**Hand-over note: plasma deposition system for 200 mm wafers**

The customer runs 200 mm silicon lines and must replace ageing equipment. They need a PECVD system that coats wafers with oxide or nitride, cassette to cassette. Expect 40 systems a year. It is a premium product: uptime counts for more than price.

**Work**
- At least 50 wafers an hour with 0.5 µm of film. Their recipe grows 100 nm a minute at 350 °C and a few millibar.
- An operator calls every 90 minutes and loads by hand, at 750 to 1000 mm height.
- Open plastic cassettes with 25 level slots, 6.35 mm apart, the lowest 25.4 mm up; 203 mm high, up to 4 kg full.
- Wafers may be touched only on back or edge, and return below 80 °C.

**Place**
- Only the loading face stands in the cleanroom; the rest is in the service area behind the wall.
- At most 2.8 m wide and 3.5 m deep with doors shut, and 2.6 m high even during service. At most 2000 kg dry, without pumps.
- There is no crane. Two technicians must be able to open the reactor for cleaning.

**Connections**
- 208 V three-phase, 80 A; air at 6 bar, nitrogen, cooling water, exhaust.
- Their pumps stand below the floor: ISO-K 100 for the process, KF40 for the rest.
- Silane, ammonia, nitrous oxide and nitrogen; fluorocarbon and oxygen for plasma cleaning.
- A second process module may follow. Theirs take wafers 1100 mm above the floor through a 236 × 46 mm slit.

**Safety**
- With the gas off, no single leaking valve may let fuel and oxidising gases meet.
- If air or power fails, process gas must shut off and rooms under vacuum must stay sealed from the outside air.

We build vacuum equipment. Tooling money covers jigs and simple patterns, not dies for metal parts.

# The design

## What 50 wafers an hour demands

One wafer must leave every 72 s, but 0.5 µm takes 300 s of plasma. At least five wafers must therefore be coated at once. Six leave 72 − 50 = 22 s of each step for moving.

A cassette lasts 30 minutes, so a 90-minute round needs three. Four places give 120 minutes.

Other loads:
- Air presses on every vacuum wall with 0.101 MPa.
- Each wafer brings back 53 g × 0.8 J/gK × 270 K = 11 kJ, which must go before it meets plastic.

## Layout

| Question | Chosen | Rejected, and why |
|---|---|---|
| Coating | One round reactor, six stations | Single-wafer chambers: 322 s each, 11 an hour. Three free faces give 33. |
| Station plan | Ring, 250 mm between neighbours | A straight row behind the chamber, even at the showerheads' width of 230 mm, is 5 × 230 − 500 = 650 mm longer: 3.8 m deep in all. |
| Loading | Two load locks | One lock: an exchange of, say, 6 minutes per cassette cuts the feed to 42 an hour. |
| Wafer transfer | Folding two-arm robot | One jointed arm: needs a belt along each link to steer elbow and blade; here the second arm and plain gears do it. |
| Station change | Lifting forks over a fixed heater | A turning heater needs 9 kW through a rotating joint. |

A five-sided transfer chamber joins these. Two faces take the locks and one the reactor. Two spare slits behind windows await a second module.

## From the shelf into vacuum

Two shuttles carry two nests each, on plates 878 mm high. A 312 mm stroke brings either nest before its door.

A door hinged outward would sweep 346 mm, but the nest plates begin 97 mm from the panel. So the door pulls off its seal by 10 mm and swings 90° down in its own plane, below the nests.

The nest lies 514 mm from the lock's axis. One slide would need a rail of 514 + 61 = 575 mm, and on that line the lock is only about 484 deep inside, doorway apart. Two stacked stages of 257 mm fit. A swivel turns the cassette 45° toward the robot.

The elevator starts with the cassette's base at 866 mm. Bringing the lowest slot to 1100 takes 209 mm; the stroke is 225.

## A robot that folds inside 700 mm

Station one lies 1690 − 770 − 250 = 670 mm from the robot's axis. Upper arms of 230, forearms of 245 and the blade reach 672. Folded, the wafer's centre lies at 235 and its edge at 335, inside the 350 radius. At the three valve faces, flat and 325 from the axis, the edge passes through the slits' mouths. Gears at the wrist keep the blade straight, so two motors suffice.

The turret and reach shaft are 17-4PH because magnetic-fluid seals need a magnetic shaft. On the way back, three pegs lower the wafer onto a water-cooled pedestal. The upper arms' elbows sweep over its edge there, with 68 − 66.7 = 1.3 mm between them.

## Six wafers on one hot block

The heater is a 740 × 50 mm aluminium block with three 3 kW loops, one across each pair of phases. It grows 0.8% when hot: 5 mm over the 625 mm from its fixed stem to the far edge. Clamping it twice would make it bind, so it slides on two ceramic posts whose pegs run in slots aimed at the stem. The stem's neck has a 1 mm wall to limit heat loss: 0.17 W/mmK × 135 mm² × 320 K / 47 mm ≈ 160 W.

Showerheads hang 22 mm over the block. Forks sink into its grooves, rise 16 mm and turn 60°. The pins lift a wafer 6 mm off the blade, which leaves 3 mm under the showerhead. Tighter still, the robot's wrist pins pass through the valve's slit with 1.8 mm below them, from which the stretched arm's sag has yet to be taken.

## A lid that opens without a crane

The 38 mm lid sees 1.24 × 0.101 × (395/38)² = 14 MPa at its centre, and under 30 at the showerhead holes. The plate alone weighs 0.78 m² × 38 mm × 2700 kg/m³ = 80 kg.

A rear hinge would tip 480 mm of lid, shield and RF gear onto the gas and power boxes. Instead a screw jack in a post lifts the lid 300 mm, and it swings 60° by hand. With 200 kg allowed at 655 mm, the slotted post sees 1285 N·m / 21,100 mm³ = 61 MPa, where 304 yields at about 205; the notch at the slots' ends is still to be added.

Gas enters the lid through a floating nose with two radial O-rings, so no gas joint is undone.

## Keeping silane and oxygen apart

Fuels and oxidisers have separate galleries in one manifold and meet only behind a twin final valve. Each supply then has three spring-closed valves in series: inlet, outlet and final. Sticks unbolt singly toward the cabinet door.

## Making 40 a year

| Pieces | Material | Process, and what it asks |
|---|---|---|
| Frames | Steel S235 | Sawn tube, jig-drilled, welded; few sections |
| Panels, cabinets | Steel DC01, 2 mm | Laser and brake; folded edges give stiffness |
| Transfer chamber, reactor | 6061-T6 | Milled from billet; the reactor's deep slit has larger corners for a thicker cutter |
| Lock bodies | A356 | Cast on foam patterns, sealing faces machined; a billet of over 600 kg would lose over four fifths as chips |
| Lids, lock floors, doors | 6061-T6 | Milled or routed plate |
| Heater block | 6061-T6 | Turned and milled; the cover is stir-welded before the wafer seats are cut |
| Blade, forks, lift pins | Alumina | Fired, then ground; plain flat or round shapes |
| Gas manifold | 316L | Milled, gun-drilled, electropolished; straight galleries |
| Hoist post | Stainless 304 | Turned, slotted, ground, chromed |
| Cassette locators | Acetal | Milled, hot-staked through the plate |

Bought: slit, gate and throttle valves, gas sticks, RF generators and matching network, servo and vacuum stepper drives, rails, bearings, gauges and toughened panes. The largest pane, in the transfer lid, sees 1.24 × 0.101 × (238/25)² = 11 MPa. The lock's side pane isn't toughened: 0.6 × 0.101 × (191/19)² = 6.1 MPa, of about 7 allowed.

## Order of assembly

1. Weld the handler frame and set in the roughing line.
2. Lower on the transfer chamber with its robot, cooling station and two lock valves.
3. Fit each lock's floor with elevator and arm, then its body.
4. Build the reactor on its deck, lower it onto the base, add lid and cabinets, and dock it. Its valve is bolted from inside the transfer chamber.
5. Fit the transfer lid, canopy, front panels, controls and shelf, then the doors from the front.
6. Wire and pipe, then close the covers.

## Against the brief

| Target | Verdict |
|---|---|
| 50 wafers an hour | To be tested; needs all moves within 22 s, less a share for plasma cleaning, whose time the customer must give |
| 90-minute rounds | Met: four cassettes, 120 minutes |
| Loading at 750–1000 mm | Met: cassettes stand at 886 |
| 4 kg cassette | Arm drawn for 4.5 kg; its rails' load at full reach has to be worked out |
| 350 °C | Drawn for 350; evenness to be tested |
| Touch on back or edge only | Missed with a crossed wafer until the slots are scanned; met by every support; the 1.3 mm under the elbows is to be tested |
| Return below 80 °C | To be tested |
| Only the loading face in the cleanroom | Met |
| 2.8 × 3.5 × 2.6 m | Met: 2.53 × 3.16 × 2.35, the height at full lid lift |
| 2000 kg | Met by estimate: 1500 kg; to be weighed |
| Opening without a crane | Met: powered lift, swing by hand with 0.15 × (2 × 5.2 kN × 55 mm + 2 kN × 60 mm) / 1.1 m = 94 N |
| 208 V, 80 A | Met: two feeds behind one main switch, 55 + 13 = 68 A at full load |
| 25-slot cassette | Met: 225 mm of lift against 209 needed |
| Pump flanges | Met: ISO-K 100 and KF40 |
| Air, nitrogen, water, exhaust | Met: a connection for each |
| Six process gases | Met: one gas stick for each |
| Second module | Slits 1100 mm up that clear 236 × 46, and tapped holes provided; docking to be tested |
| Gases apart when off | Met: three valves in series on each side, and a purge and a check valve at each stick's purge inlet |
| Loss of air or power | Met: springs shut the gas, roughing and foreline valves, shut slit valves stay locked, and air holds an evacuated lock's door with 0.117 m² × 101 kPa = 11.8 kN |
| Premium price | Not costed |

Weak spots still open:
- One reactor means that one fault stops all coating. Uptime isn't worked out, and the customer must say whether one reactor will do.
- The swung lid still overhangs the bore by about 200 mm. Before anyone reaches under it, the locking screw must pin the raised carriage to the post, so that the lid no longer hangs on the jack. The screw still needs a switch that shows it is in.
- A slit valve that is open when air fails stays open, to spare the blade; the two rooms then stay joined, but sealed from the outside air.
- The lift shaft's bending lets a 4 kg cassette sink 0.5 mm at full reach; the rails' give comes on top and must be calculated.
- 6061 softens at working heat, to a yield of about 14 MPa, and air asks up to 7 of the block, so creep of block and stem must be tested before release.

The worst one: no sensor maps the slots, so a crossed wafer goes unseen and the blade would strike its face. A laser could look through the lock's side pane, 92 mm from the turned cassette's axis, where the walls have ended at 85 and the wafers reach 100. Its mount, its cable's way and its reading through smoked glass have to be worked out. I don't release the model below until each lock has a sensor that scans the slots, and block and stem have passed their creep test.

design.py (build123d, millimetres) builds the pieces and their assembly, and ends with product, the parts list, where each made piece names the folder of its shop programs. Its other words: bodies: what moves as one, the first standing still; joins: how the copies of a body hold; joints: a tree, each at 0 in the pose drawn; stops: copies that meet at the end of a range; loops: pins that close a linkage; couples: gears, screws, belts and cables; springs: their two ends; order: each copy with the way it comes from, and how far; show: about six seconds of the product at work; beside: lies by the product; yearly: how many are made in a year; spec: the ratings, loads, sizes and flows of such a product; drives: what moves each axis; tools: tool points with their payload; harnesses: wires and cables with their ends, holds and runs, cut to length. Part 1 of 12:

FILE: design.py
"""PECVD cluster tool for 200 mm wafers: cleanroom front, two load locks, transfer chamber and a six-station reactor.

x = 0 lies between the lock doors, y = 0 on the cleanroom face. Sections: sizes, features, bought units, pieces, build-up, product.
"""
import math
from collections import defaultdict, namedtuple
from contextlib import contextmanager
from functools import cache, wraps

from build123d import *


# ---------------------------------------------------------------- sizes
WAFER_D, WAFER_T, WAFER_Z = 200, 0.725, 1100
SLIT, WALL_SLIT = (236, 46, 1), (239, 49, 5)  # slit 200: width, height, corner; milled so that its round corners clear the valve's
DEEP_SLIT = (246, 52, 10.5)  # the same in the reactor's long neck, which takes a thicker cutter
SHEET, ALU_SHEET, PLATE, PLATE_BEND = 2, 3, 5, 8
PRESS, SEAT, HOUSED, PLAY = 0.03, 0.006, 0.012, 0.1  # on diameters; SEAT: k5 in a ball bearing, K7 round a slow one; HOUSED: N7 round it
KEY_W, KEY_L, KEY_PLAY, KEYWAY_DEPTH = 5, 25, 0.03, 2.3  # DIN 6885: an h9 key, and its way in the hub
BREAK_OUT = 0.005  # a hole runs so far past its faces
CORD, BIG_CORD, DROP_HOLE, SQUEEZE, GROOVE_WIDTH, DOVETAIL_MOUTH = 3.53, 5.33, 10, 0.22, 1.2, 0.88  # O-rings; the last three in cords
SKIRT_Z = 55  # lower edge of frames and panels
FOOT_H, FOOT_PLATE_T, BACKING_T = 35, 15, 6

# Cleanroom front
FRONT_TOP, HEADER_Z, CAP_Z, SEAM = 2175, 1852, 2119, 2
MAIN_X, COLUMN_X, COLUMN_W, FILLER_X, FILLER_W = 925, -1215, 498, -1516, 100
STRIP_X, STRIP_W, STRIP_T = -945.5, 35, 15
PANEL_D, PANEL_RETURN, PANEL_SCREW = 25, 22, 12
WALL_TUBE, BASE_TUBE, TUBE_WALL, TUBE_CORNER, MIDDLE_POST_H = 40, 50, 3, 4, 800
WALL_Y, WALL_BACK = PANEL_D + WALL_TUBE / 2, PANEL_D + WALL_TUBE
WALL_LEFT = FILLER_X - FILLER_W / 2
SHELL_W, SHELL_D, SHELL_Z = COLUMN_W - 2 * WALL_TUBE, 300, (100, 2130)
COMPUTER_Z, SERVICE_OPENING, SERVICE_Z = 500, (290, 940), 1120
SCREEN, SCREEN_Z, BEZEL = (338, 270), 1467, (470, 377, 8)
MONITOR = (372, 304, 45)
STOP_BUTTONS = ((-1335, 1232), (0, 1199))
LAMP_Z, BUTTON_HOLE, BUTTON_TRAVEL = 1535, 22.3, 5
GROMMET_AT = (-1098, 968)
KEY_TRAY, KEY_TRAY_AT, KEY_TILT, KEY_COVER = (424, 190, 28), (-1211, -92, 996), 14, 42
KEY_TRAY_T, KEY_BEARER_Z = 3, (890, 1005)
POCKET_X, POCKET_Z, POCKET_SCREWS = (-648, -450, 337, 702), 782, (152, 103)

# Shelf and cassette shuttles
SHELF_X, SHELF_D, SHELF_Z, SHELF_H = 961, 416, 654, 216
SHELF_RETURN, SHELF_BACK, RIM_T, LEDGE, RIM_SIDE, RIM_BACK = 71, 211, 20, 46, 36, 28
BEAM_Y, BEAM_TOP, GUSSET_T = -340, 744, 6
MIDDLE_W, MIDDLE_TOP, HOSE_HOLE = 224, 795, (70, 618)
NEST_PITCH, NEST_Y, NEST_Z, NEST_T, NEST_W = 312, -196, 878, 6, 566  # the plates stay 26 apart, a finger's room
SHUTTLE_L, SHUTTLE_H, SHUTTLE_TOP, LOCATOR_PEG = NEST_PITCH + 200, 45, 59, 6
LOCATOR_PEGS, LOCATOR_SLOPE, NEST_SEAT, NEST_PLAY = [(0, -10), (0, 10)], 4, 8, 0.3
CASSETTE_FRONT, RUNNER_X, CROSSBAR, H_BAR = 85, (50, 62), (170, 12.7), 14  # the cassette's open side, and the H that it stands on
Locator = namedtuple("Locator", "at turn length width high seat horns")  # horns: where each begins, along its length
LOCATORS = {"Low locator": Locator((52, -75), 90, 40, 20, 18, NEST_SEAT, [52 - RUNNER_X[1] - NEST_PLAY]),
            "Saddle locator": Locator((77, 0), 0, 40, 20, 18, NEST_SEAT, [s * (CROSSBAR[1] + NEST_PLAY) / 2 for s in (-1, 1)]),
            "Tall locator": Locator((97, 80), 180, 30, 22, 32, NEST_SEAT + H_BAR - NEST_PLAY, [80 - CASSETTE_FRONT - NEST_PLAY])}
STAKED_HEAD = (8, 1)

# Transfer chamber
HUB_Y, APOTHEM, HUB_Z, HUB_H, HUB_BORE, HUB_FLOOR = 770, 380, 978, 199, 700, 25
SIDE_ANGLE, LOCK_ANGLE = 30, -45  # the right-hand faces' normals, from +x
VALVE_W, VALVE_T, VALVE_UP, VALVE_DOWN, VALVE_LOW, GATE_STROKE = 340, 50, 75, 114, 305, 56
END_LOCKS, END_LOCK_LOW = (28, 164), 200  # the locks' housings: diameter, width over both
VALVE_SCREWS = [(x, z) for x in (-111, 0, 111) for z in (-50, 50)]
HUB_WALL, PORT_RECESS = 55, 16
HUB_LID_R, HUB_LID_T, HUB_LID_BEVEL, HUB_LID_OPEN = 372, 22, 10.5, 45
HINGE_FLOAT, HINGE_DEPTH, LID_CLAMP_AT, LID_GUARD_AT, CUSHION = 1, 20, (392, -78), (398, -112), (4.5, 0.5)  # at: radius and angle; cushion: width, thickness
POST, POST_X, POST_Y, POST_FOOT_T = 25, 200, 367, 6
STRUT_X, STRUT_TOP, STRUT_LOW, STRUT_TUBE = 224, (POST_Y, 492), (215, 239), 150  # (y, z) from the chamber's axis and underside
COOL_R, COOL_BAY, COOL_BAY_H, COOL_FLANGE_T, COOL_Z, COOL_STROKE = 340, 226, 150, 20, (42, 66), 62
COOL_FLANGE_D, COOL_BORE, WATER_Y = COOL_BAY + 44, 18, 36
COOL_PEGS, COOL_PEG_D, COOL_ARM = [(62, 40), (-62, 40), (0, -65)], 8, (12, 8)  # beside the blade, and beyond the circle that its folded tips sweep
LADDER_L, LADDER_SHIFT, LADDER_R = 470, -40, 365
SKIRT_LOW, SKIRT_SHIFT, SKIRT_SLOT, LOCK_STRIP_END = 40, -33, (240, 14), 262
SKIRT_W, SKIRT_TOP, LOCK_STRIP_W, SKIRT_X = 498, 977, 135, 768
CANOPY_Z, CANOPY_H, CANOPY_FRONT = 1812, 363, WALL_BACK - SHEET
CANOPY_SIDE = [(585, CANOPY_FRONT), (585, 630), (230, 1155)]
DRIVE_SHELF, DRIVE_SHELF_Y, SERVO_DRIVE, STEPPER_DRIVE = (560, 580, 3), 420, (100, 240, 180), (70, 150, 90)
AIR_X, AIR_PLATE, GAUGE_AT = -590, (300, 262), (-92, -396)
KF16_RECESS = (17.2, 2.5)  # KF16 port: it centres the gauge's ring
CASSETTE_SENSOR_X, BLADE_SENSOR_Y = 62, 310

# Nitrogen: a block in the canopy feeds the locks' vent valves, and through two valves of its own the transfer chamber
GAS_TUBE, VENT_TUBE, GAS_BORE, GAS_BEND, TUBE_SOCKET, FAB_LINE = (6, 1), (12, 1), 4.6, 20, 6, 6.35  # tubes: outside, wall
VENT_Y, VENT_X, PURGE_X, FITTING_H = 332, 30, -20, 30
NITROGEN_BLOCK, GALLERY_Z, SUPPLY_X, SUPPLY_RISE = (130, 40, 44), 17, -50, 100
PURGE_ORIFICE, DIFFUSER = 0.3, (8, 12)  # the diffuser: its diameter, and how far it hangs into the chamber
ATMOSPHERE_SWITCH_AT, RELIEF_AT = (-70, 270), (-150, 215)  # under the transfer chamber
VENT_INLET, REGULATOR_OUTLET, REGULATORS_AT = (36, 50), (-48, 30, 27), {"Nitrogen regulator": (-70, -90), "Regulator": (-70, -225)}

# Roughing line of the locks and the transfer chamber
KF40, KF_GAP, ANGLE_VALVE, POPPET_STROKE = (55, 3, 41.2, 2.5), 3.9, 65, 28  # KF40 flange: outside, rim, recess, its depth
ROUGH_TUBE, ROUGH_BEND, BRANCH_TUBE, BRANCH_SET, PORT_D, PORT_OUT, ROUGH_FLANGE_L = (40, 1.5), 80, (32, 1.5), 11, 44, 35, 30
LOCK_PORT, HUB_PORT, ROUGH_END = (262, 300), (150, 690), (100, 960, 200)
ROUGH_BELLOWS, HANGER_W, HANGER_AT = (52, 60), 60, 160  # bellows: outside, length; the hanger: how far from the transfer chamber's valve

# The handler's controls, in the canopy
CANOPY_DECK, TRAY_X, TRAY_W, TRAY_TIES = CANOPY_Z + SHEET, 100, 120, (760, 1080, 1400, 1700)
DEVICE_RAIL, DEVICE_RAIL_AT, CANOPY_ROW_SHIFT = 510, (130, 500), -23.5
BOARD, BOARD_CORNER, BOARD_HOLES, BOARD_AT = (130, 90, 2), 3, (120, 80), (-80, 200)
CANOPY_GROMMETS = {"power": (TRAY_X + 35, 100), "feed": (TRAY_X, 100), "signals": (TRAY_X - 35, 100), "column": (-530, 420), "pilots": (-530, 230), "network": (155, 1117)}
SHELL_GROMMET = (300, 1650)

# Load locks: the right one, from the cassette's axis and the floor plate's top
LOCK_X, LOCK_Z, LOCK_H, LOCK_WALL, LOCK_FLOOR_T = 452, 700, 742, 25, 20
LOCK_Y, LOCK_REACH = HUB_Y - LOCK_X, LOCK_X * math.sqrt(2)
LOCK_BACK, LOCK_SIDE, LOCK_SIDE_L = LOCK_REACH - APOTHEM - VALVE_T, 280, 305
LOCK_IN, LOCK_OUT, LOCK_FRONT = -272, 196, 70 - LOCK_Y
LOCK_LEDGE, LOCK_LEDGE_Z, LOCK_WINDOW_Z = 25, (245, 270), 488
HATCH, HATCH_T, HATCHWAY, LUG = 240, 12, 180, (60, 20)
DOOR_W, DOOR_Z, DOOR_R, DOOR_SEAT, DOOR_T, DOOR_COVER_T, DOOR_EDGE = 346, (717, 1165), 30, 10, 15, 17, 8
DOORWAY, DOORWAY_Z, SNOUT = (276, 376, 20), 940, (330, 430, 25)
DOOR_WINDOW_Z, PIVOT_X, PIVOT_Z, DOOR_PULL, DOOR_SWING = 1025, 685, 770, 10, 90
BLOCK_Y, BLOCK_L, BLOCK_W, BLOCK_TAB = 70, 100, 68, 72  # the door's bearing block
DOOR_SHAFT_L, SOCKET_L, SET_SCREW_AT = DOOR_COVER_T + DOOR_T + DOOR_SEAT + BLOCK_Y + BLOCK_L - 10, 30, 21
DOOR_CAP, CAP_STUD, DOOR_FLANGE, DOOR_BOLTS = (76, 21), (10, 16), (68, 7), 54
DOOR_SHOULDER, DOOR_RELIEF, DOOR_SLEEVE_D, SET_SCREW_L = 28, 24.5, 32, 8
DOOR_BEARINGS, BLOCK_LIP, BLOCK_RELIEF, SPIGOT_SEAT = {"6805": -10, "6005": -87}, 33, 41, 7.5  # the bearings' rear faces, from the block's front
LIFT_STROKE, LIFT_BELLOWS, LIFT_SPINE = 225, 312, 425
ARM_STROKE = (LOCK_Y - NEST_Y) / 2
ARM_Z, ARM_T, ARM_REAR, ARM_CARRIAGE_Y, ARM_SCREW_X, ARM_SCREW_Z, ARM_MOTOR_Y = 18, 12, 165, 122, 48, 22, 135
ARM_SPIGOT, ARM_DOWEL, ARM_DOWEL_AT, AIMING_HOLE = (30, 2), (4, 12), (10.5, 210), 6.2  # spigot, dowel: diameter, length; at: radius, angle
SWIVEL_H, PLATFORM, PLATFORM_RIB, PLATFORM_LEAD = 48, (110, 120, 8), (8, 6), 1.5
CASSETTE_H, SLOT_PITCH, FIRST_SLOT, SLOTS = 203, 6.35, 25.4, 25  # wafer slots 200

# Hanging lifts under the locks and the reactor
SPINE_Y, SPINE_W, SPINE_T, SPINE_EAR, SPINE_FILLET, SPINE_FOOT_T = 115, 100, 20, 30, 4, 15
DRIVE_AT, TABLE_T, UPRIGHT_T = (70, 40), 20, 15
BELLOWS_D, FLANGE_D, FLANGE_T, FLANGE_BOLTS = (39, 59), 92, 10, 78
CUFF_H, CUFF_NECK, CUFF_LIP = 4, 53, 0.6  # where a bellows is welded on

# Robot: x along its reach, z from the chamber's underside
UPPER_ARM, FOREARM, BLADE_L, ARM_GAP = 230, 245, 175, 30
FOLDED, STRETCHED = 122, 13  # the upper arms' angle from the line of reach
ARM_MODULE, ARM_TEETH, REACH_TEETH, BACKLASH = 1.5, 40, 20, 0.02
TURN_MODULE, TURN_TEETH, TURN_PINION_TEETH = 2, 80, 30
SHOULDER_X = math.sqrt((ARM_MODULE * (ARM_TEETH + REACH_TEETH) / 2) ** 2 - ARM_GAP ** 2)
TURN_CENTRES = TURN_MODULE * (TURN_TEETH + TURN_PINION_TEETH) / 2
ROBOT_BORE, ROBOT_LOW, TURN_GEAR_Z, ROBOT_SPINE = 115, -150, (-177, -157), 180
SPACER_BORE, TURRET_BEARINGS, REACH_BEARING, TURRET_SEAL_L, REACH_SEAL_L, PINION_HUB = 32, (-141, -32), 11, 29, 19, (28, 10)
TURRET_Z, UPPER_Z, FORE_Z, WRIST_Z = (30, 42), (68, 86), (102, 110), (114, 126)
REACH_PINION_Z, REACH_END, REACH_SOCKET = (TURRET_Z[1] + 2, TURRET_Z[1] + 12), TURN_GEAR_Z[0] + 12, 27
ROBOT_FLANGE_T, SEAL_LEAD, PRELOAD_ANCHOR, PRELOAD_POST, PRELOAD_Z, PRELOAD_COIL = 20, 1.4, (-40, -38), (22, 334), 50, (7, 0.8)  # post: radius and angle on the idler gear
BLADE_T, BLADE_W, PIN_END = 2.5, 90, 2.2

# Process module: reactor sizes from its axis and the deck's top
REACTOR_Y, DECK_Z, DECK_T, DECK_X, DECK_REAR = 1690, 960, 30, 440, 2445
DECK_HOLES, LID_HOLES = (-100, 14, 72, 130, 176, 280, 514), (5, 100, 178)  # spare, in the right-hand edges
DECK_NOSE, DECK_CORNER = (196, 1162), (DECK_X, 1541)
BASE_PANEL_Y, BASE_PANEL_Z, BASE_FRONT_Y, NOSE_DOOR_W = (1546, 2443), (50, 926), 1210, 432
BASE_FLOOR, BASE_FLOOR_Y, GENERATOR, GENERATORS_Y = (850, 780, 3), 1967, (483, 300, 222), (1730, 2200)
PULLS_Y, PULL_Z, PULL = (1724, 2250), 799, (98, 36)
ANCHORS_Y = (1760, 2220)
REACTOR_D, REACTOR_BORE, REACTOR_H, REACTOR_FLOOR, FLOOR_COVE = 850, 790, 260, 35, 6
LID_R, LID_T, LID_REAR, LID_LIFT, LID_SWING = 445, 38, 730, 300, 60
LID_TOP = REACTOR_H + LID_T
LID_EYES = ((-330, 60), (290, -200), (150, 380))  # tapped for eye bolts, under the shield
STATIONS, STATION_R = 6, 250
NECK_H, NECK_FILLET, MOUTH_T, SLIT_DEPTH = 70, 25, 15, 120  # the slit's neck and flange
WATER_WAY, WATER_COVER, WATER_PORTS, WATER_PORT_Z = (778, 798, 24), (771, 805, 4), (-30, 30), 17  # in the reactor's underside: bore, outside, depth
REACTOR_GAUGE_AT, REACTOR_BOLTS = (-200, -130), 742
HEATER_D, HEATER_BORE, HUB_RECESS, HEATER_Z, WAFER_POCKET = 740, 210, 284, (78, 128), (WAFER_D + 1.4, 0.6)
COVER_STRIP, HEATER_COVER_T, LEAD_POCKET_W, SEAM_R, STEM_SEAM_R = 20, 6, 56, 10, 22
HOT_GROWTH, PIN_HOLE, TINE_ROOM = 0.008, 10, 4  # aluminium at 350 C; the last two clear pins and forks, cold and hot
ELEMENT_D, ELEMENT_BEND, ELEMENT_RINGS, ELEMENT_LEGS, ELEMENT_END = 8, 12, (197, 255, 325), ((-11, 6), (0, 13), (11, 6)), -45
COLD_END = HEATER_Z[0] - ELEMENT_END + 17  # the winding begins inside the block, past the leg's bend
STEM_ANGLE, STEM_D, STEM_NECK, STEM_BORE, STEM_END = -60, 50, 44, 42, -14
STEM_WELL, STEM_SEAT_Z = 92, 15  # its flange is sunk in the floor, which lengthens the neck
STEM_NECK_Z = (STEM_SEAT_Z + 12, HEATER_Z[0] - 4)
HEATER_POSTS, HEATER_POST_D, HEATER_POST_SUNK = [(145, 250), (-290, 0)], 30, 15
HEATER_PEG, PEG_SLOT_L, PEG_PLAY = (14, 5), 26, 0.05  # the peg: diameter, height
FORK_Z, FORK_ROOT, FORK_SHOULDER, TINE_Y, TINE_W, TINE_END = (122, 126), 70, 3, 60, 8, 335
LIFT_PINS, LIFT_PIN_D, PIN_STROKE, SPIDER_Z = [(-76, -30), (76, -30), (0, 82)], 5, 20, (42, 50)
SHOWER_D, SHOWER_Z, SHOWER_FACE_T, SHOWER_HOLES = 230, 150, 6.5, (1, 9.5, 200)  # holes: size, pitch, field
PLENUM, BACK_PLATE_H, SHOWER_SEAT, SHOWER_STEM, SHOWER_BORE, SHOWER_TOP = (214, 14.5), 30, 40, 20, 8, 350
INSULATOR_D, INSULATOR_FLANGE, SHOWER_COLLAR = 60, (90, 8), (80, 14)
LID_TUBE, LID_BEND, FERRULE_DEPTH, SPLITTER, BRANCH_Z, FEED_Z = (12, 1), 30, 7.5, (60, 36), 428, 500  # the lid's gas lines
TUBE_CONE, NIPPLE_L = (14.3, 5.2), 22  # ISO 8434-1, 12 S: the 24 degree cone's mouth and depth
BREAK_AT, BREAK_D, BREAK_Z, BREAK_CUFF, CROSSOVER_Z = (312, 445), 24, (555, 690), 18, 745
RF_STRAP, RF_OUTPUT, RF_RISE_X = (30, 2), (-95, 40), -70  # the output: its x, and how far it hangs under the network
SPINDLE_LIFT, SPINDLE_BELLOWS, SPINDLE_SEAL_Z, SPINDLE_MOTOR_Z, SPINDLE_TOP = 16, 62, -92, -297, 110
PUMP_PORT, SPOOL_L, THROTTLE_T, ISOLATOR_T, ISOLATOR_STROKE, FORELINE_L = (0, 270), 126, 40, 70, 112, 550
BYPASS_X, BYPASS_PORT_Z, BYPASS_SEAT, BYPASS_STROKE, BYPASS_LOW = -105, 21, 6, 6, 70  # the gate valve's soft-pump bypass
FORELINE_TUBE = (110, 4)
THROTTLE_AXIS = 24  # over its lower face: the open flap clears the shut gate below it
ISO100 = (165, 12, 145)  # ISO-F100 flange: outside, thickness, bolt circle
HOIST_AT, HOIST_POST, HOIST_BORE, HOIST_H = (305, 580), 80, 64, 930
POST_PRESS = 0.09  # t6 in the foot's H7 bore
HOIST_BASE_T, COLLAR_Z, SLEEVE_D, JOURNAL_D, SLEEVE_TOP, HOIST_KEY_Z = 25, (165, 255), 176, 110, 570, 210
SWING_PIN_R, SWING_PIN, SWING_PIN_HEAD, THRUST_WASHER_D = 74, (14, 27), (16, 13), 130
INDEX_R, INDEX_PIN, INDEX_STROKE = 80, 6, 7  # the plunger that locks the swing
LIFT_LOCK_PIN, LIFT_LOCK_STROKE, LIFT_LOCK_STUD = 10, 8, (16, 30)  # the screw that pins the raised carriage to the post
HOIST_CONTROL, HOIST_CONTROL_AT, HAND_BUTTONS = (80, 420, 40), (2600, 1230), 330  # on the power box's right side; at: (y, z)
HOIST_BOSS, HOIST_BOSS_TOP, HOIST_RIB, HOIST_RIBS = 120, COLLAR_Z[0] - 10, 25, {0: 130, 90: 155, 180: 130, 270: 190}  # ribs: direction and reach
SLEEVE_H = SLEEVE_TOP - LID_TOP - 0.5
HOIST_BASE_PLAN, HOIST_CORNER = [(135, -245), (135, 160), (-135, 160), (-135, -110), (40, -245)], 6
POST_SEAT_Z, HOIST_KEY_D, BUSH_L, BUSH_WALL, CAST_FILLET = 15, 16, 25, 5, 4
RISER_AT, RISER_D, RISER_H = (383, 375), 60, REACTOR_H - HOIST_BASE_T
RISER_BORE, RISER_CAP_T, NOSE_FLANGE, NOSE_NECK, NOSE_FLOAT = 18, 8, (38, 4), (25, 9), 2.75  # flange and neck: diameter, height; the float is to each side
RISER_NOSE, RISER_RINGS, RISER_LEAD = (30, 20), (6, 13), 1.5  # it enters the lid; the heights of its two O-rings
COVER_H, TOWER_H, TOWER_X, TOWER_Y = 316, 478, (272, 422), (320, 485)
COVER_PLAN = [(TOWER_X[0], TOWER_Y[1]), (-50, TOWER_Y[1]), (-422, 110), (-422, -90), (-292, -285), (-170, -385), (170, -385), (292, -285), (422, -90), (422, TOWER_Y[0])]
WALL_FOOT, FOOT_SCREW, TOWER_SLOT, COVER_SWITCH_AT = (50, 34), 21, (38, 98, 240), (385, -40)
BUNDLE_X, BUNDLE_TIES = 300, (10, 60, 110, 160, 210, 260)
MATCH, MATCH_AT, MATCH_JACK, MATCH_SOCKET, MATCH_LOW_JACK = (280, 403, 130), (10, 113), (12, -100), (-66, 47), (155, 47)
MATCH_FAN, JACK_H, PLUG_L, GENERATOR_JACK, FEED_HOLE = (-122, -70), 24, 62, (-175, 140), (-180, -408)
MATCH_VENTS = (((-182, -138), 72, 108), ((-119, -85), 56, 120), ((-178, -95), 24, 48), ((61, 111), 24, 120))  # along its side, and from what height to what
MATCH_COVER_SCREWS = [(x, 118) for x in (-191, -144, -129, -68, -50, 48, 120, 160, 191)] + [(-191, 58), (-169, 64), (-28, 64), (-17, 30)]
JUNCTION, JUNCTION_AT = (185, 132, 36), (352, 70)
CHAIN_X, CHAIN_W, CHAIN_AT, CHAIN_R = 88, 125, (2335, 1780), (205, 268)
CHAIN_MOUTH, CHAIN_TIES = 52, (26, 20 - LID_LIFT)  # over the shield's top: the side opening, and the strain reliefs at the front and rear ends
GAS_BOX, GAS_BOX_AT, DUCT_D, DUCT_L, DUCT_Y = (365, 590, 152), (-270, 2246), 80, 700, 2115
POWER_BOX, POWER_BOX_X = (610, 1519, 215), -135
LEAF_D, LEAF_GAP, HINGE_AT, HINGE_L, HINGE_END = 15, 18, (6, -7), 72, 50  # service doors
CATCH_D = 22
DECK_BORE, DECK_EYES, DECK_HOSES_Y, FORELINE_HOLE = 712, ((-370, -220), (-150, 700), (130, 710)), 488, 150
VENT_SLOT, VENT_ROWS, LARGE_GROMMET, PANEL_BUSH = (100, 4), 6, 50, 12  # in the cabinets

# Gas box: fuels and oxidisers have a gallery each in the manifold, with three sticks on it, and meet only behind the twin final valve
# Nitrogen enters at the blind end of the fuels' gallery, and sweeps it and the line before oxygen flows
GASES = ("nitrogen", "ammonia", "silane", "nitrous oxide", "oxygen", "fluorocarbon")
FACE_SEAL, FACE_SEAL_PITCH, FEMALE_DEPTH = 14.29, 1.411, 12.7  # face seal 1/4, 9/16-18
GAS_MANIFOLD, GAS_PANEL_AT, GALLERY_D, STICK_PITCH = (28, 240, 30), (2272, 1075), 7, 30  # at: (y, z)
GAS_BACK, GALLERY_X, GALLERY_PLUG, STICK_FOOT_T = 20, -12, (10, 1.5), 24  # the first two from the sticks' bores; the plug: diameter, thickness
C_SEAL, DOWN_PORT_SCREWS = (7.4, 0.6), 21.8  # MFC down port 1.125: the C-seal's counterbore, and the two M4 across it
FINAL_VALVE_L, FINAL_VALVE_T, FINAL_PORTS, FINAL_SCREWS, FINAL_OUTLET_X, FINAL_OUTLET, GLAND_L = 60, 24, (-9, 9), 48, 18, 30, 30
STICK_W, STICK_TOP, GAS_INLET, PURGE_INLET, INLET_HOLE, STICK_SCREW_Z = 28.5, 390, 415, 30, 20, 345
PILOT_Z, PILOT_REACH, VALVE_REACH, MFC_Z, MFC_REACH = 62, 88, 60, (84, 190), 110
GAS_LINE, GAS_LINE_BEND, GAS_LINE_Z, GAS_LINE_TURN, GAS_LINE_HOLE = (10, 1), 25, 902, 2123, 24  # the hole passes its nut

# Power box and water
POWER_ROWS = {  # each rail's height, and its devices from +x on
    1040: ("Breaker", "Load breaker", "Load breaker", "Load breaker", "Main contactor", "Distribution block", "Breaker", "Breaker"),
    730: ("Field terminals", "Heater relay", "Contactor", "Power supply", "Fuse unit"),
    290: ("Board carrier", "Temperature controller", "Interlock controller")}
FIELD_GROUPS = {"drive": -80, "Low": -48, "High": -16, "handler": 16, "heater": 58}  # along the row of field terminals
WIRING_DUCT, DUCT_WALL, DUCT_SLOT, DUCT_PITCH = (40, 60), 1.5, 14, 25  # as long as a rail
POWER_DUCTS, UPRIGHT_DUCT_X, CANOPY_DUCT_Y = (865, 565, 415), -413, 660  # the first: heights of the level ones
POWER_GROMMETS = {"power": (20, 500), "signals": (-170, 500)}  # (x, z)
GUARD_GROMMET = (-225, 150)  # (x, z)
MAIN_SWITCH, MAIN_SWITCH_AT = (150, 220, 110), (2545, 1330)  # at: (y, z)
SERVICE_STOPS = {1: (2490, 1505), -1: (2545, 1505)}  # a stop button in each side: (y, z)
REAR_PANEL_X, WATER_BLOCK, WATER_BLOCK_AT, WATER_GALLERY = (POWER_BOX_X + POWER_BOX[0] / 2 + 2, DECK_X), (130, 80, 40), (250, 580), 44  # at: (x, z)
DRIP_TRAY, DRIP_WALL, DRIP_DROP, LEAK_SENSOR, LEAK_SENSOR_AT = (340, 180, 15), 3, 250, (26, 20), (-145, 60)
TRAY_HANGER_W, TRAY_HANGER_X, TRAY_HANGER_FOOT = 70, -95, 40
DRIP_TRAYS_Y = {"cooling station": 505, "reactor wall": 2180, "spindle seal": 1645}  # one under each pair of hose joints that stands over live equipment

# Windows: clear width, height and corner; the frame's border; the pane's and frame's thickness; how deep the pane is let in
Window = namedtuple("Window", "w h r border pane frame sunk", defaults=[0])
DOOR_WINDOW = Window(220, 158, 10, 30, 15, DOOR_COVER_T)
LOCK_WINDOW = Window(175, 350, 22, 30, 19, 16, 7)
PORT_WINDOW = Window(305, 70, 34, 18, 10, 14)
LID_WINDOW = Window(430, 430, 215, 40, 25, 16, 12)
PANE_ROOM = 0.2  # over glass polished to 0.1: no frame clamps it; its O-ring holds it against the frame until the air presses it home

# Bought units, at their catalogue sizes
# Screws on moving bodies are set with thread locker. In the vacuum they are vented and sit in locking inserts, and ways and gears run in PFPE grease
PITCH = {3: 0.5, 4: 0.7, 5: 0.8, 6: 1, 8: 1.25, 10: 1.5, 12: 1.75, 16: 2, 20: 2.5}
CLEARANCE = {3: 3.4, 4: 4.5, 5: 5.5, 6: 6.6, 8: 9, 10: 11, 12: 13.5}
CAP_HEAD = {3: (5.5, 2.5), 4: (7, 3), 5: (8.5, 4), 6: (10, 5), 8: (13, 6), 10: (16, 8), 12: (18, 10)}  # diameter, key
BUTTON_HEAD = {4: (7.6, 2.5), 5: (9.5, 3), 6: (10.5, 4)}
BEARINGS = {"6005": (25, 47, 12), "6011": (55, 90, 18), "6012": (60, 95, 18), "6805": (25, 37, 7), "3201": (12, 32, 16), "3800": (10, 19, 7)}
DOUBLE_ROW = ("3201", "3800")
Circlip = namedtuple("Circlip", "t groove slot lug back grams")
CIRCLIPS = {  # DIN 471 on shafts, DIN 472 in bores
    10: Circlip(1, 9.6, 1.1, 3.3, 1.8, 0.4), 12: Circlip(1, 11.5, 1.1, 3.3, 1.8, 0.5), 25: Circlip(1.2, 23.9, 1.3, 4.4, 3, 1.9),
    37: Circlip(1.5, 39, 1.6, 5.5, 3.6, 3.7), 47: Circlip(1.75, 49.5, 1.85, 6.4, 4.4, 6.1),
    90: Circlip(3, 93.5, 3.15, 8.6, 7.6, 38), 95: Circlip(3, 98.5, 3.15, 8.8, 8.1, 42)}
Motor = namedtuple("Motor", "text square bolts screw flange spigot spigot_h shaft out length grams")
MOTORS = {
    "Door motor": Motor("servo gear motor 60, 200 W, planetary 100:1, brake, absolute encoder, 55 N m", 60, 70, 5, 6, 50, 7, 16, 37, 206, 2900),
    "Turn motor": Motor("servo gear motor 60, 200 W, planetary 20:1, 3 arcmin, absolute encoder, 12 N m", 60, 70, 5, 6, 50, 7, 16, 37, 178, 2400),
    "Reach motor": Motor("servo gear motor 42, 100 W, planetary 20:1, 3 arcmin, absolute encoder, 6 N m", 42, 50, 3, 5, 35, 4, 13, 36, 158, 1100),
    "Lift motor": Motor("servo ball screw drive 16 x 5, 400 W, brake, absolute encoder", 60, 70, 5, 6, 50, 3, 16, 355, 136, 2400),
    "Arm motor": Motor("vacuum lead screw stepper motor 17 x 40, Tr8 x 8, with index switch, 24 V 1.5 A", 42, 43.8, 3, 5, 24, 2, 8, 300, 40, 420),
    "Hoist motor": Motor("servo ball screw jack 20 x 5, 750 W, planetary 5:1, brake", 90, 100, 6, 8, 80, 10, 20, 570, 260, 8200)}
Nut = namedtuple("Nut", "lead body length flange flange_t bolts screw grams")
NUTS = {"Lift motor": Nut(5, 28, 32, 48, 10, 38, 5, 190), "Arm motor": Nut(8, 10.2, 10, 22, 4, 16.5, 3, 14), "Hoist motor": Nut(5, 36, 40, 58, 10, 47, 6, 330)}
Rail = namedtuple("Rail", "w h top car_w car_l holes screw car_screw grams_m car_grams")
RAIL_15, RAIL_20 = Rail(15, 15, 28, 34, 61, (26, 26), 4, 4, 1450, 180), Rail(20, 17.5, 30, 63, 77, (40, 53), 5, 6, 2210, 400)
RAIL_PITCH = 60  # of the fixing holes, in both sizes
RAILS = {"Short": (RAIL_20, 110), "Lift": (RAIL_20, 300), "Arm": (RAIL_15, 316)}
STOP_RIB = 10  # high and thick: the long rails lie between two ribs, which stop the runner
Ram = namedtuple("Ram", "text bore stroke square length holes screw rod thread out grams")
RAMS = {
    "Door cylinder": Ram("compact air cylinder 32 x 10", 32, DOOR_PULL, 47, 54, 32.5, 6, 12, 8, 7, 290),
    "Spindle cylinder": Ram("compact air cylinder 50 x 16", 50, SPINDLE_LIFT, 65, 61, 46.5, 8, 16, 10, 8, 640)}
SEALED_RAMS = {"Pin lifter": (PIN_STROKE, SPIDER_Z[0]), "Cooling lifter": (COOL_STROKE, COOL_Z[0] + COOL_FLANGE_T)}  # stroke, rod's end over the flange
Device = namedtuple("Device", "text w h d shoulder grams")
DEVICES = {  # for a 35 mm rail
    "Power supply": Device("rail power supply 208 V to 24 V 20 A 480 W", 85, 125, 128, 115, 1040),
    "Fuse unit": Device("electronic fuse 24 V, eight channels of 1 to 6 A, with 0 V terminals", 70, 100, 90, 60, 210),
    "Safety relay": Device("safety relay 24 V, four two-channel inputs, four outputs", 45, 100, 115, 95, 260),
    "Contactor": Device("contactor 3-pole 25 A for motors, 40 A for heaters, coil 24 V DC", 45, 85, 97, 68, 255),
    "Breaker": Device("circuit breaker 3-pole C10 400 V", 54, 85, 68, 44, 205),
    "Terminal row": Device("row of nine rail terminals 4 mm2, three of them earthed to the rail", 56, 66, 42, 32, 100),
    "Distribution block": Device("distribution block, three poles and earth, 125 A", 100, 90, 50, 46, 330),
    "Main contactor": Device("contactor 3-pole 80 A, coil 24 V DC", 55, 122, 120, 90, 930),
    "Load breaker": Device("circuit breaker 3-pole C32 400 V", 54, 85, 68, 44, 340),
    "Heater relay": Device("solid-state relay 3-phase 30 A on its heat sink, input 24 V", 90, 100, 130, 115, 1150),
    "Field terminals": Device("row of 22 rail terminals 6 mm2, four of them earthed, and one earth terminal 16 mm2", 196, 72, 46, 36, 420),
    "Temperature controller": Device("temperature controller with separate cut-out, two type K inputs, 24 V", 45, 100, 110, 92, 240),
    "Interlock controller": Device("safety controller 24 V, twenty two-channel inputs", 112, 100, 115, 95, 480)}

ALU, ALU_BENT, ALU_CAST = "aluminium 6061-T6", "aluminium 5052-H32", "aluminium A356"
STEEL, STEEL_SHEET, STAINLESS, ALUMINA = "mild steel S235", "steel DC01", "stainless steel 304", "ceramic Al2O3"
GLASS, BRONZE, GAS_STEEL, FIRED = "borosilicate glass 3.3", "bronze CuSn12", "stainless steel 316L", "#f1ede2 plastic"
MAGNETIC_STAINLESS = "stainless steel 17-4PH"  # for shafts in magnetic fluid seals
GREY, DARK_GREY, IVORY, WHITE, SMOKED = "#c3c2c1 paint", "#8b8a89 paint", "#d8d2c6 paint", "#f0efec paint", "#23221f plastic"


# ---------------------------------------------------------------- features, used inside BuildPart
ADD, CUT = Mode.ADD, Mode.SUBTRACT
UP, DOWN, FORE, AFT, RIGHT, LEFT = (0, 0, 1), (0, 0, -1), (0, -1, 0), (0, 1, 0), (1, 0, 0), (-1, 0, 0)
FLIP = Rot(180, 0, 0)
UPRIGHT = Rot(90, 0, 0)  # x to the right, y up, z toward the cleanroom


def polar(r, angle):
    return r * math.cos(math.radians(angle)), r * math.sin(math.radians(angle))


def circle_of(d, n, start=0):
    return [polar(d / 2, start + 360 * k / n) for k in range(n)]


def corners(w, h, x=0, y=0):
    return [(x + i * w / 2, y + j * h / 2) for i, j in ((-1, -1), (1, -1), (1, 1), (-1, 1))]


def mirrored(half):
    """A whole outline from its right half, which runs from front to rear."""
    return half + [(-p[0], *p[1:]) for p in half[::-1] if abs(p[0]) > 1e-6]


def limits(size):
    return tuple(sorted(size)) if isinstance(size, tuple) else (-size / 2, size / 2)


def facing(angle, r=0, z=0):
    """An upright face, r from the axis, that looks toward the angle: y up, z outward."""
    return Pos(0, 0, z) * Rot(0, 0, angle + 90) * UPRIGHT * Pos(0, 0, r)


def edge_face(p, q, z=0):
    """The upright face over the middle of the edge p to q of an anticlockwise plan."""
    return Pos((p[0] + q[0]) / 2, (p[1] + q[1]) / 2, z) * facing(math.degrees(math.atan2(q[1] - p[1], q[0] - p[0])) - 90)


def toward(start, end):
    return Pos(*start) * Rot(0, 0, math.degrees(math.atan2(end[1] - start[1], end[0] - start[0])))


def inset(points, by, closed=True):
    """The line moved to its left, which is inward on an anticlockwise outline."""
    spots, moved = [Vector(*p[:2]) for p in points], []
    for k, p in enumerate(spots):
        before, after = (p - spots[k - 1]).normalized(), (spots[(k + 1) % len(spots)] - p).normalized()
        if not closed:
            before, after = (after if k == 0 else before), (before if k == len(spots) - 1 else after)
        q = p + Vector(0, 0, 1).cross(before + after) * (by / (1 + before.dot(after)))
        moved.append((q.X, q.Y))
    return moved


def outline(points, r=0):
    """A face through (x, y) or (x, y, corner radius)."""
    spots, runs, edges = [Vector(*p[:2]) for p in points], [], []
    for k, p in enumerate(spots):
        radius = points[k][2] if len(points[k]) > 2 else r
        a, b = (spots[k - 1] - p).normalized(), (spots[(k + 1) % len(spots)] - p).normalized()
        half = math.radians(a.get_angle(b)) / 2
        leg = radius / math.tan(half)
        runs.append((p + a * leg, p + (a + b).normalized() * (radius / math.sin(half) - radius), p + b * leg) if radius else (p,))
    for run, following in zip(runs, runs[1:] + runs[:1]):
        if len(run) == 3:
            edges.append(Edge.make_three_point_arc(*run))
        if (following[0] - run[-1]).length > 1e-6:
            edges.append(Edge.make_line(run[-1], following[0]))
    return Face(Wire(edges))


def oblong(w, h, r=0, x=0, y=0):
    return outline(corners(w, h, x, y), r)


def round_face(d):
    return Face(Wire.make_circle(d / 2))


def washer_face(bore, d):
    return Face(Wire.make_circle(d / 2), [Wire.make_circle(bore / 2)])


def hexagon(flats):
    return outline(circle_of(flats / math.cos(math.pi / 6), 6))


def slab(face, z, mode=ADD, on=Location()):
    """Extrudes a face between two heights over the plane "on"."""
    low, high = limits(z)
    extrude(on * Pos(0, 0, low) * face, amount=high - low, dir=Plane(on).z_dir, mode=mode)


def block(x, y, z, mode=ADD, r=0, on=Location()):
    """Each size is (from, to), or a width about the middle; r rounds the edges along z."""
    (x0, x1), (y0, y1) = limits(x), limits(y)
    slab(outline([(x0, y0), (x1, y0), (x1, y1), (x0, y1)], r), z, mode, on)


def disc(d, z, mode=ADD, at=((0, 0),), on=Location()):
    low, high = limits(z)
    with Locations(*[on * Pos(x, y, (low + high) / 2) for x, y in at]):
        Cylinder(d / 2, high - low, mode=mode)


def turned(*profile, mode=ADD):
    """Revolves (diameter, z) or (diameter, z, corner radius) about z."""
    revolve(UPRIGHT * outline([(p[0] / 2, *p[1:]) for p in profile]), Axis.Z, mode=mode)


def sleeve(bore, d, z, mode=ADD):
    low, high = limits(z)
    turned((bore, low), (d, low), (d, high), (bore, high), mode=mode)


def folded(line, t, z, on=Location(), r=None):
    """Sheet of thickness t on the left of a line, bent with the inside radius r (one thickness if left out)."""
    r, spots, other = r or t, [Vector(*p) for p in line], inset(line, t, closed=False)
    left = [(b - a).cross(c - b).Z > 0 for a, b, c in zip(spots, spots[1:], spots[2:])]
    near, far = [0, *[r + t * turn for turn in left], 0], [0, *[r + t * (not turn) for turn in left], 0]
    slab(outline([(*p, q) for p, q in zip(line, near)] + [(*p, q) for p, q in zip(other, far)][::-1]), z, on=on)


def tray(plan, depth, t, plain=(), returns=None, relief=1, r=None):
    """Sheet with its outer face on z = 0 and a flange down each edge but the plain ones; returns: {edge: width} folded in again."""
    bend = t + (r or t)
    flat = inset(plan, bend)
    slab(outline(flat), (-t, 0))
    for k, (p, q) in enumerate(zip(flat, flat[1:] + flat[:1])):
        if k not in plain:
            back = [(bend - returns[k], -depth)] if returns and k in returns else []
            folded(back + [(bend, -depth), (bend, 0), (-1, 0)], t, math.dist(p, q) - relief, edge_face(p, q) * Rot(0, -90, 0), r)


def pan(w, h, depth, t=SHEET, back=0):
    """A panel with four flanges; back: returns on the left and right ones."""
    tray(corners(w, h), depth, t, returns={1: back, 3: back} if back else None)


def box_tube(side, length, mitres=(0, 0)):
    """Square tube along z; a mitre lengthens the +x side of that end."""
    with BuildPart() as p:
        block(side, side, length + 2 * side, r=TUBE_CORNER)
        block(side - 2 * TUBE_WALL, side - 2 * TUBE_WALL, length + 2 * side, CUT, r=TUBE_CORNER - TUBE_WALL)
        low, high = (side * math.tan(math.radians(m)) for m in mitres)
        slab(outline([(-side, low - length / 2), (side, -low - length / 2), (side, length / 2 + high), (-side, length / 2 - high)]), 2 * side, Mode.INTERSECT, UPRIGHT)
    return p.part


def bent_tube(tube, radius, points):
    d, wall = tube
    with BuildPart() as p:
        with BuildLine() as line:
            FilletPolyline(*points, radius=radius)
        with BuildSketch(Plane(points[0], z_dir=Vector(points[1]) - Vector(points[0]))):
            Circle(d / 2)
            Circle(d / 2 - wall, mode=CUT)
        sweep(path=line.wire())
    return p.part


def straight_tube(tube, length):
    with BuildPart() as p:
        sleeve(tube[0] - 2 * tube[1], tube[0], (0, length))
    return p.part


def kf_flange(bore, d):
    """The profile of a KF40 flange with its face on z = 0, from its bore round to its tube."""
    outside, rim, recess, deep = KF40
    return (bore, deep), (recess, deep), (recess, 0), (outside, 0), (outside, rim), (d, rim + (outside - d) / 2 * math.tan(math.radians(15)), 0.8)


def gear_face(module, teeth, start=0):
    """Involute teeth of 20 degrees, one of them at the angle start."""
    pitch = module * teeth / 2
    base, root, tip = pitch * math.cos(math.radians(20)), pitch - 1.25 * module, pitch + module
    roll = lambda r: math.tan(math.acos(base / r)) - math.acos(base / r)
    half = lambda r: math.degrees((math.pi * module / 2 - BACKLASH) / (2 * pitch) + roll(pitch) - roll(max(r, base)))
    radii, edges = [max(base, root) + (tip - max(base, root)) * k / 4 for k in range(5)], []
    for k in range(teeth):
        a, step = start + 360 * k / teeth, 360 / teeth
        for side in (-1, 1):
            edges.append(Edge.make_spline([Vector(*polar(r, a + side * half(r))) for r in radii]))
            if root < base:
                edges.append(Edge.make_line(polar(root, a + side * half(root)), polar(base, a + side * half(base))))
        edges.append(Edge.make_three_point_arc(polar(tip, a - half(tip)), polar(tip, a), polar(tip, a + half(tip))))
        edges.append(Edge.make_three_point_arc(polar(root, a + half(root)), polar(root, a + step / 2), polar(root, a + step - half(root))))
    return Face(Wire(edges))


def keyed_bore(d, z):
    """A bore with the keyway for a 5 mm parallel key."""
    disc(d, z, CUT)
    block(KEY_W, (0, d / 2 + KEYWAY_DEPTH), z, CUT)


def circlip_groove(d, z):
    """For a circlip whose underside lies at z."""
    c = CIRCLIPS[d]
    low, mouth = z - (c.slot - c.t) / 2, 2 * d - c.groove
    turned((c.groove, low), (mouth, low), (mouth, low + c.slot), (c.groove, low + c.slot), mode=CUT)


def weld_cuff(on):
    """A thin lip on a neck, so that the bellows' last diaphragm is edge-welded to metal of nearly its own thickness."""
    slab(washer_face(BELLOWS_D[0], CUFF_NECK), (0, CUFF_H - CUFF_LIP), on=on)
    slab(washer_face(*BELLOWS_D), (CUFF_H - CUFF_LIP, CUFF_H), on=on)


def ring_face(name):
    path, cord = RINGS[name]
    return Face(path(GROOVE_WIDTH * cord / 2).outer_wire(), [path(-GROOVE_WIDTH * cord / 2).outer_wire()])


def ring_groove(name, on):
    """The groove for an O-ring in the face "on", whose z points out of the metal."""
    slab(ring_face(name), ((SQUEEZE - 1) * RINGS[name][1], 0), CUT, on)


def dovetail_section(name):
    cord = RINGS[name][1]
    depth, mouth = (1 - SQUEEZE) * cord, DOVETAIL_MOUTH * cord / 2
    return mirrored([(mouth + depth * math.tan(math.radians(30)), -depth), (mouth, 0), (mouth, 1)])


def dovetail_groove(name, on):
    """Keeps the O-ring in a face that lies open."""
    line = (on * RINGS[name][0](0)).outer_wire()
    across = Plane(line @ 0, x_dir=Plane(on).z_dir.cross(line % 0), z_dir=line % 0)
    sweep(across * outline(dovetail_section(name)), path=line, mode=CUT)


def window_face(window, grow=0):
    if window.w == window.h:
        return round_face(window.w + 2 * grow)
    return oblong(window.w + 2 * grow, window.h + 2 * grow, window.r + grow)


def pane_lap(window):
    return window.border - 14


# ---------------------------------------------------------------- the parts list
PIECES = {}
HOLES = defaultdict(list)  # by piece, in its own coordinates; the build-up fills it, so that mating holes share one pattern
Drilling = namedtuple("Drilling", "at along d depth kind", defaults=["plain"])  # kind: plain, tapped or reamed


def piece_name(make):
    return make.__name__.removeprefix("make_").replace("_", " ").capitalize()


def listed(entry, holes=()):
    """Enters make_<piece> in the parts list, and gives it its last feature: the holes for what is fastened to it."""
    def enter(shape):
        name = piece_name(shape)
        PIECES[name] = entry if "bought" in entry else {"folder": shape.__name__.removeprefix("make_"), **entry}
        HOLES[name] += [Drilling(*hole) for hole in holes]
        return cache(wraps(shape)(lambda: drilled(shape(), name)))
    return enter


def made(material, finish, holes=(), **more):
    """holes: those that the piece has for its own sake, as (mouth, direction, diameter, depth, kind)."""
    return listed({"material": material, "finish": finish, **more}, holes)

def sold(text, material, finish, grams, **more):
    return {"bought": text, "material": material, "finish": finish, "grams": grams, **more}


def bought(*facts, **more):
    return listed(sold(*facts, **more))


def thread(d, pitch, z0, z1, male=False):
    return [{"male": male, "d": d, "pitch": pitch, "from": [0, 0, z0], "to": [0, 0, z1]}]


def core_size(d):
    return round(d - PITCH[d] + 0.01, 1)


def drilled(shape, name):
    with BuildPart() as p:
        add(shape)
        if HOLES[name]:
            add([Solid.make_cylinder(h.d / 2, h.depth + 2 * BREAK_OUT, Plane(h.at, z_dir=h.along).offset(-BREAK_OUT)) for h in HOLES[name]], mode=CUT)
    return p.part


def other_hand(shape):
    with BuildPart() as p:
        add(shape)
        mirror(about=Plane.YZ, mode=Mode.REPLACE)
    return p.part


# ---------------------------------------------------------------- plans and datums
def meet(a, b, r):
    """Where two faces meet that lie r from the axis and look toward the angles a and b."""
    return polar(r / math.cos(math.radians(a - b) / 2), (a + b) / 2)


def handed(angle, hand):
    return angle if hand > 0 else 180 - angle


def lock_spot(back, side):
    """A place in the right lock, so far toward the robot and so far toward the side window."""
    return (side - back) / math.sqrt(2), (side + back) / math.sqrt(2)


HANDS = {1: "Right", -1: "Left"}
HUB, REACTOR = Pos(0, HUB_Y, HUB_Z), Pos(0, REACTOR_Y, DECK_Z)
HUB_PLAN = mirrored([meet(-180 - LOCK_ANGLE, LOCK_ANGLE, APOTHEM), meet(LOCK_ANGLE, SIDE_ANGLE, APOTHEM), meet(SIDE_ANGLE, 90, APOTHEM)])
VALVE_ANGLES = {"right": LOCK_ANGLE, "left": handed(LOCK_ANGLE, -1), "reactor": 90}
LOCK_TIP = lock_spot(LOCK_BACK - LOCK_SIDE_L, LOCK_SIDE)
LOCK_PLAN = [(LOCK_IN, LOCK_FRONT), (LOCK_OUT, LOCK_FRONT), (LOCK_OUT, LOCK_TIP[1] - LOCK_TIP[0] + LOCK_OUT), LOCK_TIP, lock_spot(LOCK_BACK, LOCK_SIDE), (LOCK_IN, LOCK_BACK * math.sqrt(2) + LOCK_IN)]
LOCK_WINDOW_AT = LOCK_BACK - LOCK_SIDE_L / 2
LOCK_MOUTH, LOCK_FLANK = facing(135, LOCK_BACK, WAFER_Z - LOCK_Z), facing(45, LOCK_SIDE) * Pos(LOCK_WINDOW_AT, LOCK_WINDOW_Z)
LOCK_SNOUT = facing(-90, LOCK_Y + DOOR_SEAT, DOORWAY_Z - LOCK_Z)
LOCK_LUG = Pos(PIVOT_X - LOCK_X, BLOCK_Y + BLOCK_L + RAMS["Door cylinder"].out + RAMS["Door cylinder"].length - LOCK_Y, PIVOT_Z + BLOCK_TAB - LOCK_Z) * UPRIGHT
CANOPY_PLAN = mirrored([(x, y - HUB_Y) for x, y in CANOPY_SIDE])
DECK_PLAN = mirrored([(x, y - REACTOR_Y) for x, y in (DECK_NOSE, DECK_CORNER, (DECK_X, DECK_REAR))])
BASE_FRONT_X = DECK_NOSE[0] + (DECK_CORNER[0] - DECK_NOSE[0]) * (BASE_FRONT_Y - DECK_NOSE[1]) / (DECK_CORNER[1] - DECK_NOSE[1])
BASE_PLAN = inset(mirrored([(BASE_FRONT_X, BASE_FRONT_Y - REACTOR_Y), *DECK_PLAN[1:3]]), BASE_TUBE / 2)
MAIN_Z, SLIT_Z = (SKIRT_Z + HEADER_Z - SEAM / 2) / 2, WAFER_Z - HUB_Z
SKIRT_MID, BASE_PANEL_H = (SKIRT_LOW + SKIRT_TOP) / 2, BASE_PANEL_Z[1] - BASE_PANEL_Z[0]
LOCK_RAIL_TOP = LOCK_Z - LOCK_FLOOR_T
TIES_Y = (0, 280)
LIFT_TABLE = -LOCK_FLOOR_T - 2 * (FLANGE_T + CUFF_H) - LIFT_BELLOWS
LIFT_RAIL_Z, ARM_RAIL_Y = LOCK_FLOOR_T + LIFT_TABLE + 32 + LIFT_STROKE / 2, ARM_CARRIAGE_Y - ARM_STROKE / 2
ARM_NUT_Y, ARM_STEP = ARM_MOTOR_Y - 23, ARM_T + RAIL_15.top
SPINDLE_TABLE = SPINDLE_SEAL_Z - 12
SPINDLE_SPINE = RAMS["Spindle cylinder"].length + RAMS["Spindle cylinder"].out - SPINDLE_MOTOR_Z
LID_AXIS = (POST_Y, HUB_H + HUB_LID_T / 2)
STRUT_OPEN = Vector(*LID_AXIS) + (Vector(*STRUT_LOW) - Vector(*LID_AXIS)).rotate(Axis.Z, -HUB_LID_OPEN)
STRUT_L = math.dist(STRUT_TOP, STRUT_LOW)
STRUT_STROKE = STRUT_L - (STRUT_OPEN - Vector(*STRUT_TOP)).length
COVER_TOP = DECK_Z + LID_TOP + COVER_H
REACTOR_MOUTH = facing(-90, REACTOR_Y - HUB_Y - APOTHEM - VALVE_T, WAFER_Z - DECK_Z)
STATION_ANGLES = [-90 + 360 * k / STATIONS for k in range(STATIONS)]
STATION_SPOTS = [polar(STATION_R, a) for a in STATION_ANGLES]
STEM_AT = Rot(0, 0, STEM_ANGLE) * Pos(ELEMENT_RINGS[1], 0)
BACK_PLATE_Z, SPIDER_RF_Z = SHOWER_Z + SHOWER_FACE_T, LID_TOP + SHOWER_COLLAR[1]
GAS_BASE = Pos(GAS_BOX_AT[0] - SHEET - GAS_BACK, *GAS_PANEL_AT) * Rot(0, 0, 180)  # x toward the gas box's door
GAS_FACE, BANK_Y = GAS_MANIFOLD[0] - GAS_BACK, FINAL_VALVE_L / 2 + 1.5 * STICK_PITCH
STICKS_Y = [side * BANK_Y + k * STICK_PITCH for side in (1, -1) for k in (1, 0, -1)]
BASE_DECK, POWER_BOX_LEFT = SKIRT_Z + BASE_TUBE + BASE_FLOOR[2], POWER_BOX_X - POWER_BOX[0] / 2 + SHEET
THERMOCOUPLE_END = ELEMENT_END - HEATER_Z[0] - HEATER_COVER_T - ELEMENT_D
AIR_FACE = Pos(AIR_X, WALL_BACK, CANOPY_Z) * facing(90)
ACROSS = Rot(0, 90, 0) * Rot(0, 0, 90)  # sketches in (y, z), extruded along x


def round_path(d):
    return lambda grow: round_face(d + 2 * grow)


def oblong_path(w, h, r):
    return lambda grow: oblong(w + 2 * grow, h + 2 * grow, r + grow)


def lock_path(grow):
    return outline([(*p, 28 + (-grow if k == 2 else grow)) for k, p in enumerate(inset(LOCK_PLAN, 18 - grow))])


RINGS = {  # the line that the cord follows, and the cord
    "Slit ring": (oblong_path(276, 132, 20), CORD), "Port ring": (oblong_path(276, 62, 30), CORD),
    "Doorway ring": (oblong_path(DOORWAY[0] + 20, DOORWAY[1] + 20, 30), BIG_CORD), "Lock ring": (lock_path, CORD),
    "Door pane ring": (lambda grow: window_face(DOOR_WINDOW, 8 + grow), CORD), "Lock pane ring": (lambda grow: window_face(LOCK_WINDOW, 8 + grow), CORD),
    "Lid pane ring": (round_path(LID_WINDOW.w + 18), CORD), "Hatch ring": (round_path(HATCH - 40), CORD),
    "Transfer ring": (round_path(HUB_BORE + 17), BIG_CORD), "Reactor ring": (round_path(REACTOR_BORE + 30), BIG_CORD),
    "Cooling ring": (round_path(COOL_BAY + 12), CORD), "Flange ring": (round_path(52), CORD), "Small ring": (round_path(28), CORD),
    "Insulator ring": (round_path(INSULATOR_D + 14), CORD), "Large ring": (round_path(126), CORD)}
HOT_RINGS = ("Small ring", "Insulator ring")  # on the showerheads they pass FKM's 200 C


# ---------------------------------------------------------------- bought units that come in several sizes
def screw_sizes(size):
    return [int(v) for v in size.split("M")[1].split("x")]


@cache
def make_screw(size):
    """ISO 4762 socket cap or ISO 7380 button head."""
    d, length = screw_sizes(size)
    button = size.startswith("ISO7380")
    (head, key), high = (BUTTON_HEAD if button else CAP_HEAD)[d], 0.55 * d if button else d
    crown = [(head, 0.15 * high), (0.85 * head, 0.55 * high), (0.45 * head, high)] if button else [(head, 0.9 * high), (0.9 * head, high)]
    with BuildPart() as p:
        turned((0, -length), (0.8 * d, -length), (d, 0.1 * d - length), (d, 0), (head, 0), *crown, (0, high))
        slab(outline(circle_of(key / math.cos(math.pi / 6), 6)), (0.45 * high, high), CUT)
    return p.part


@cache
def make_ring(name):
    """An O-ring as it lies in its groove, under the face z = 0."""
    path, cord = RINGS[name]
    line = (Pos(0, 0, (SQUEEZE - 0.5) * cord) * path(0)).outer_wire()
    with BuildPart() as p:
        with BuildSketch(Plane(line @ 0, z_dir=line % 0)):
            Circle(cord / 2)
        sweep(path=line)
    return p.part
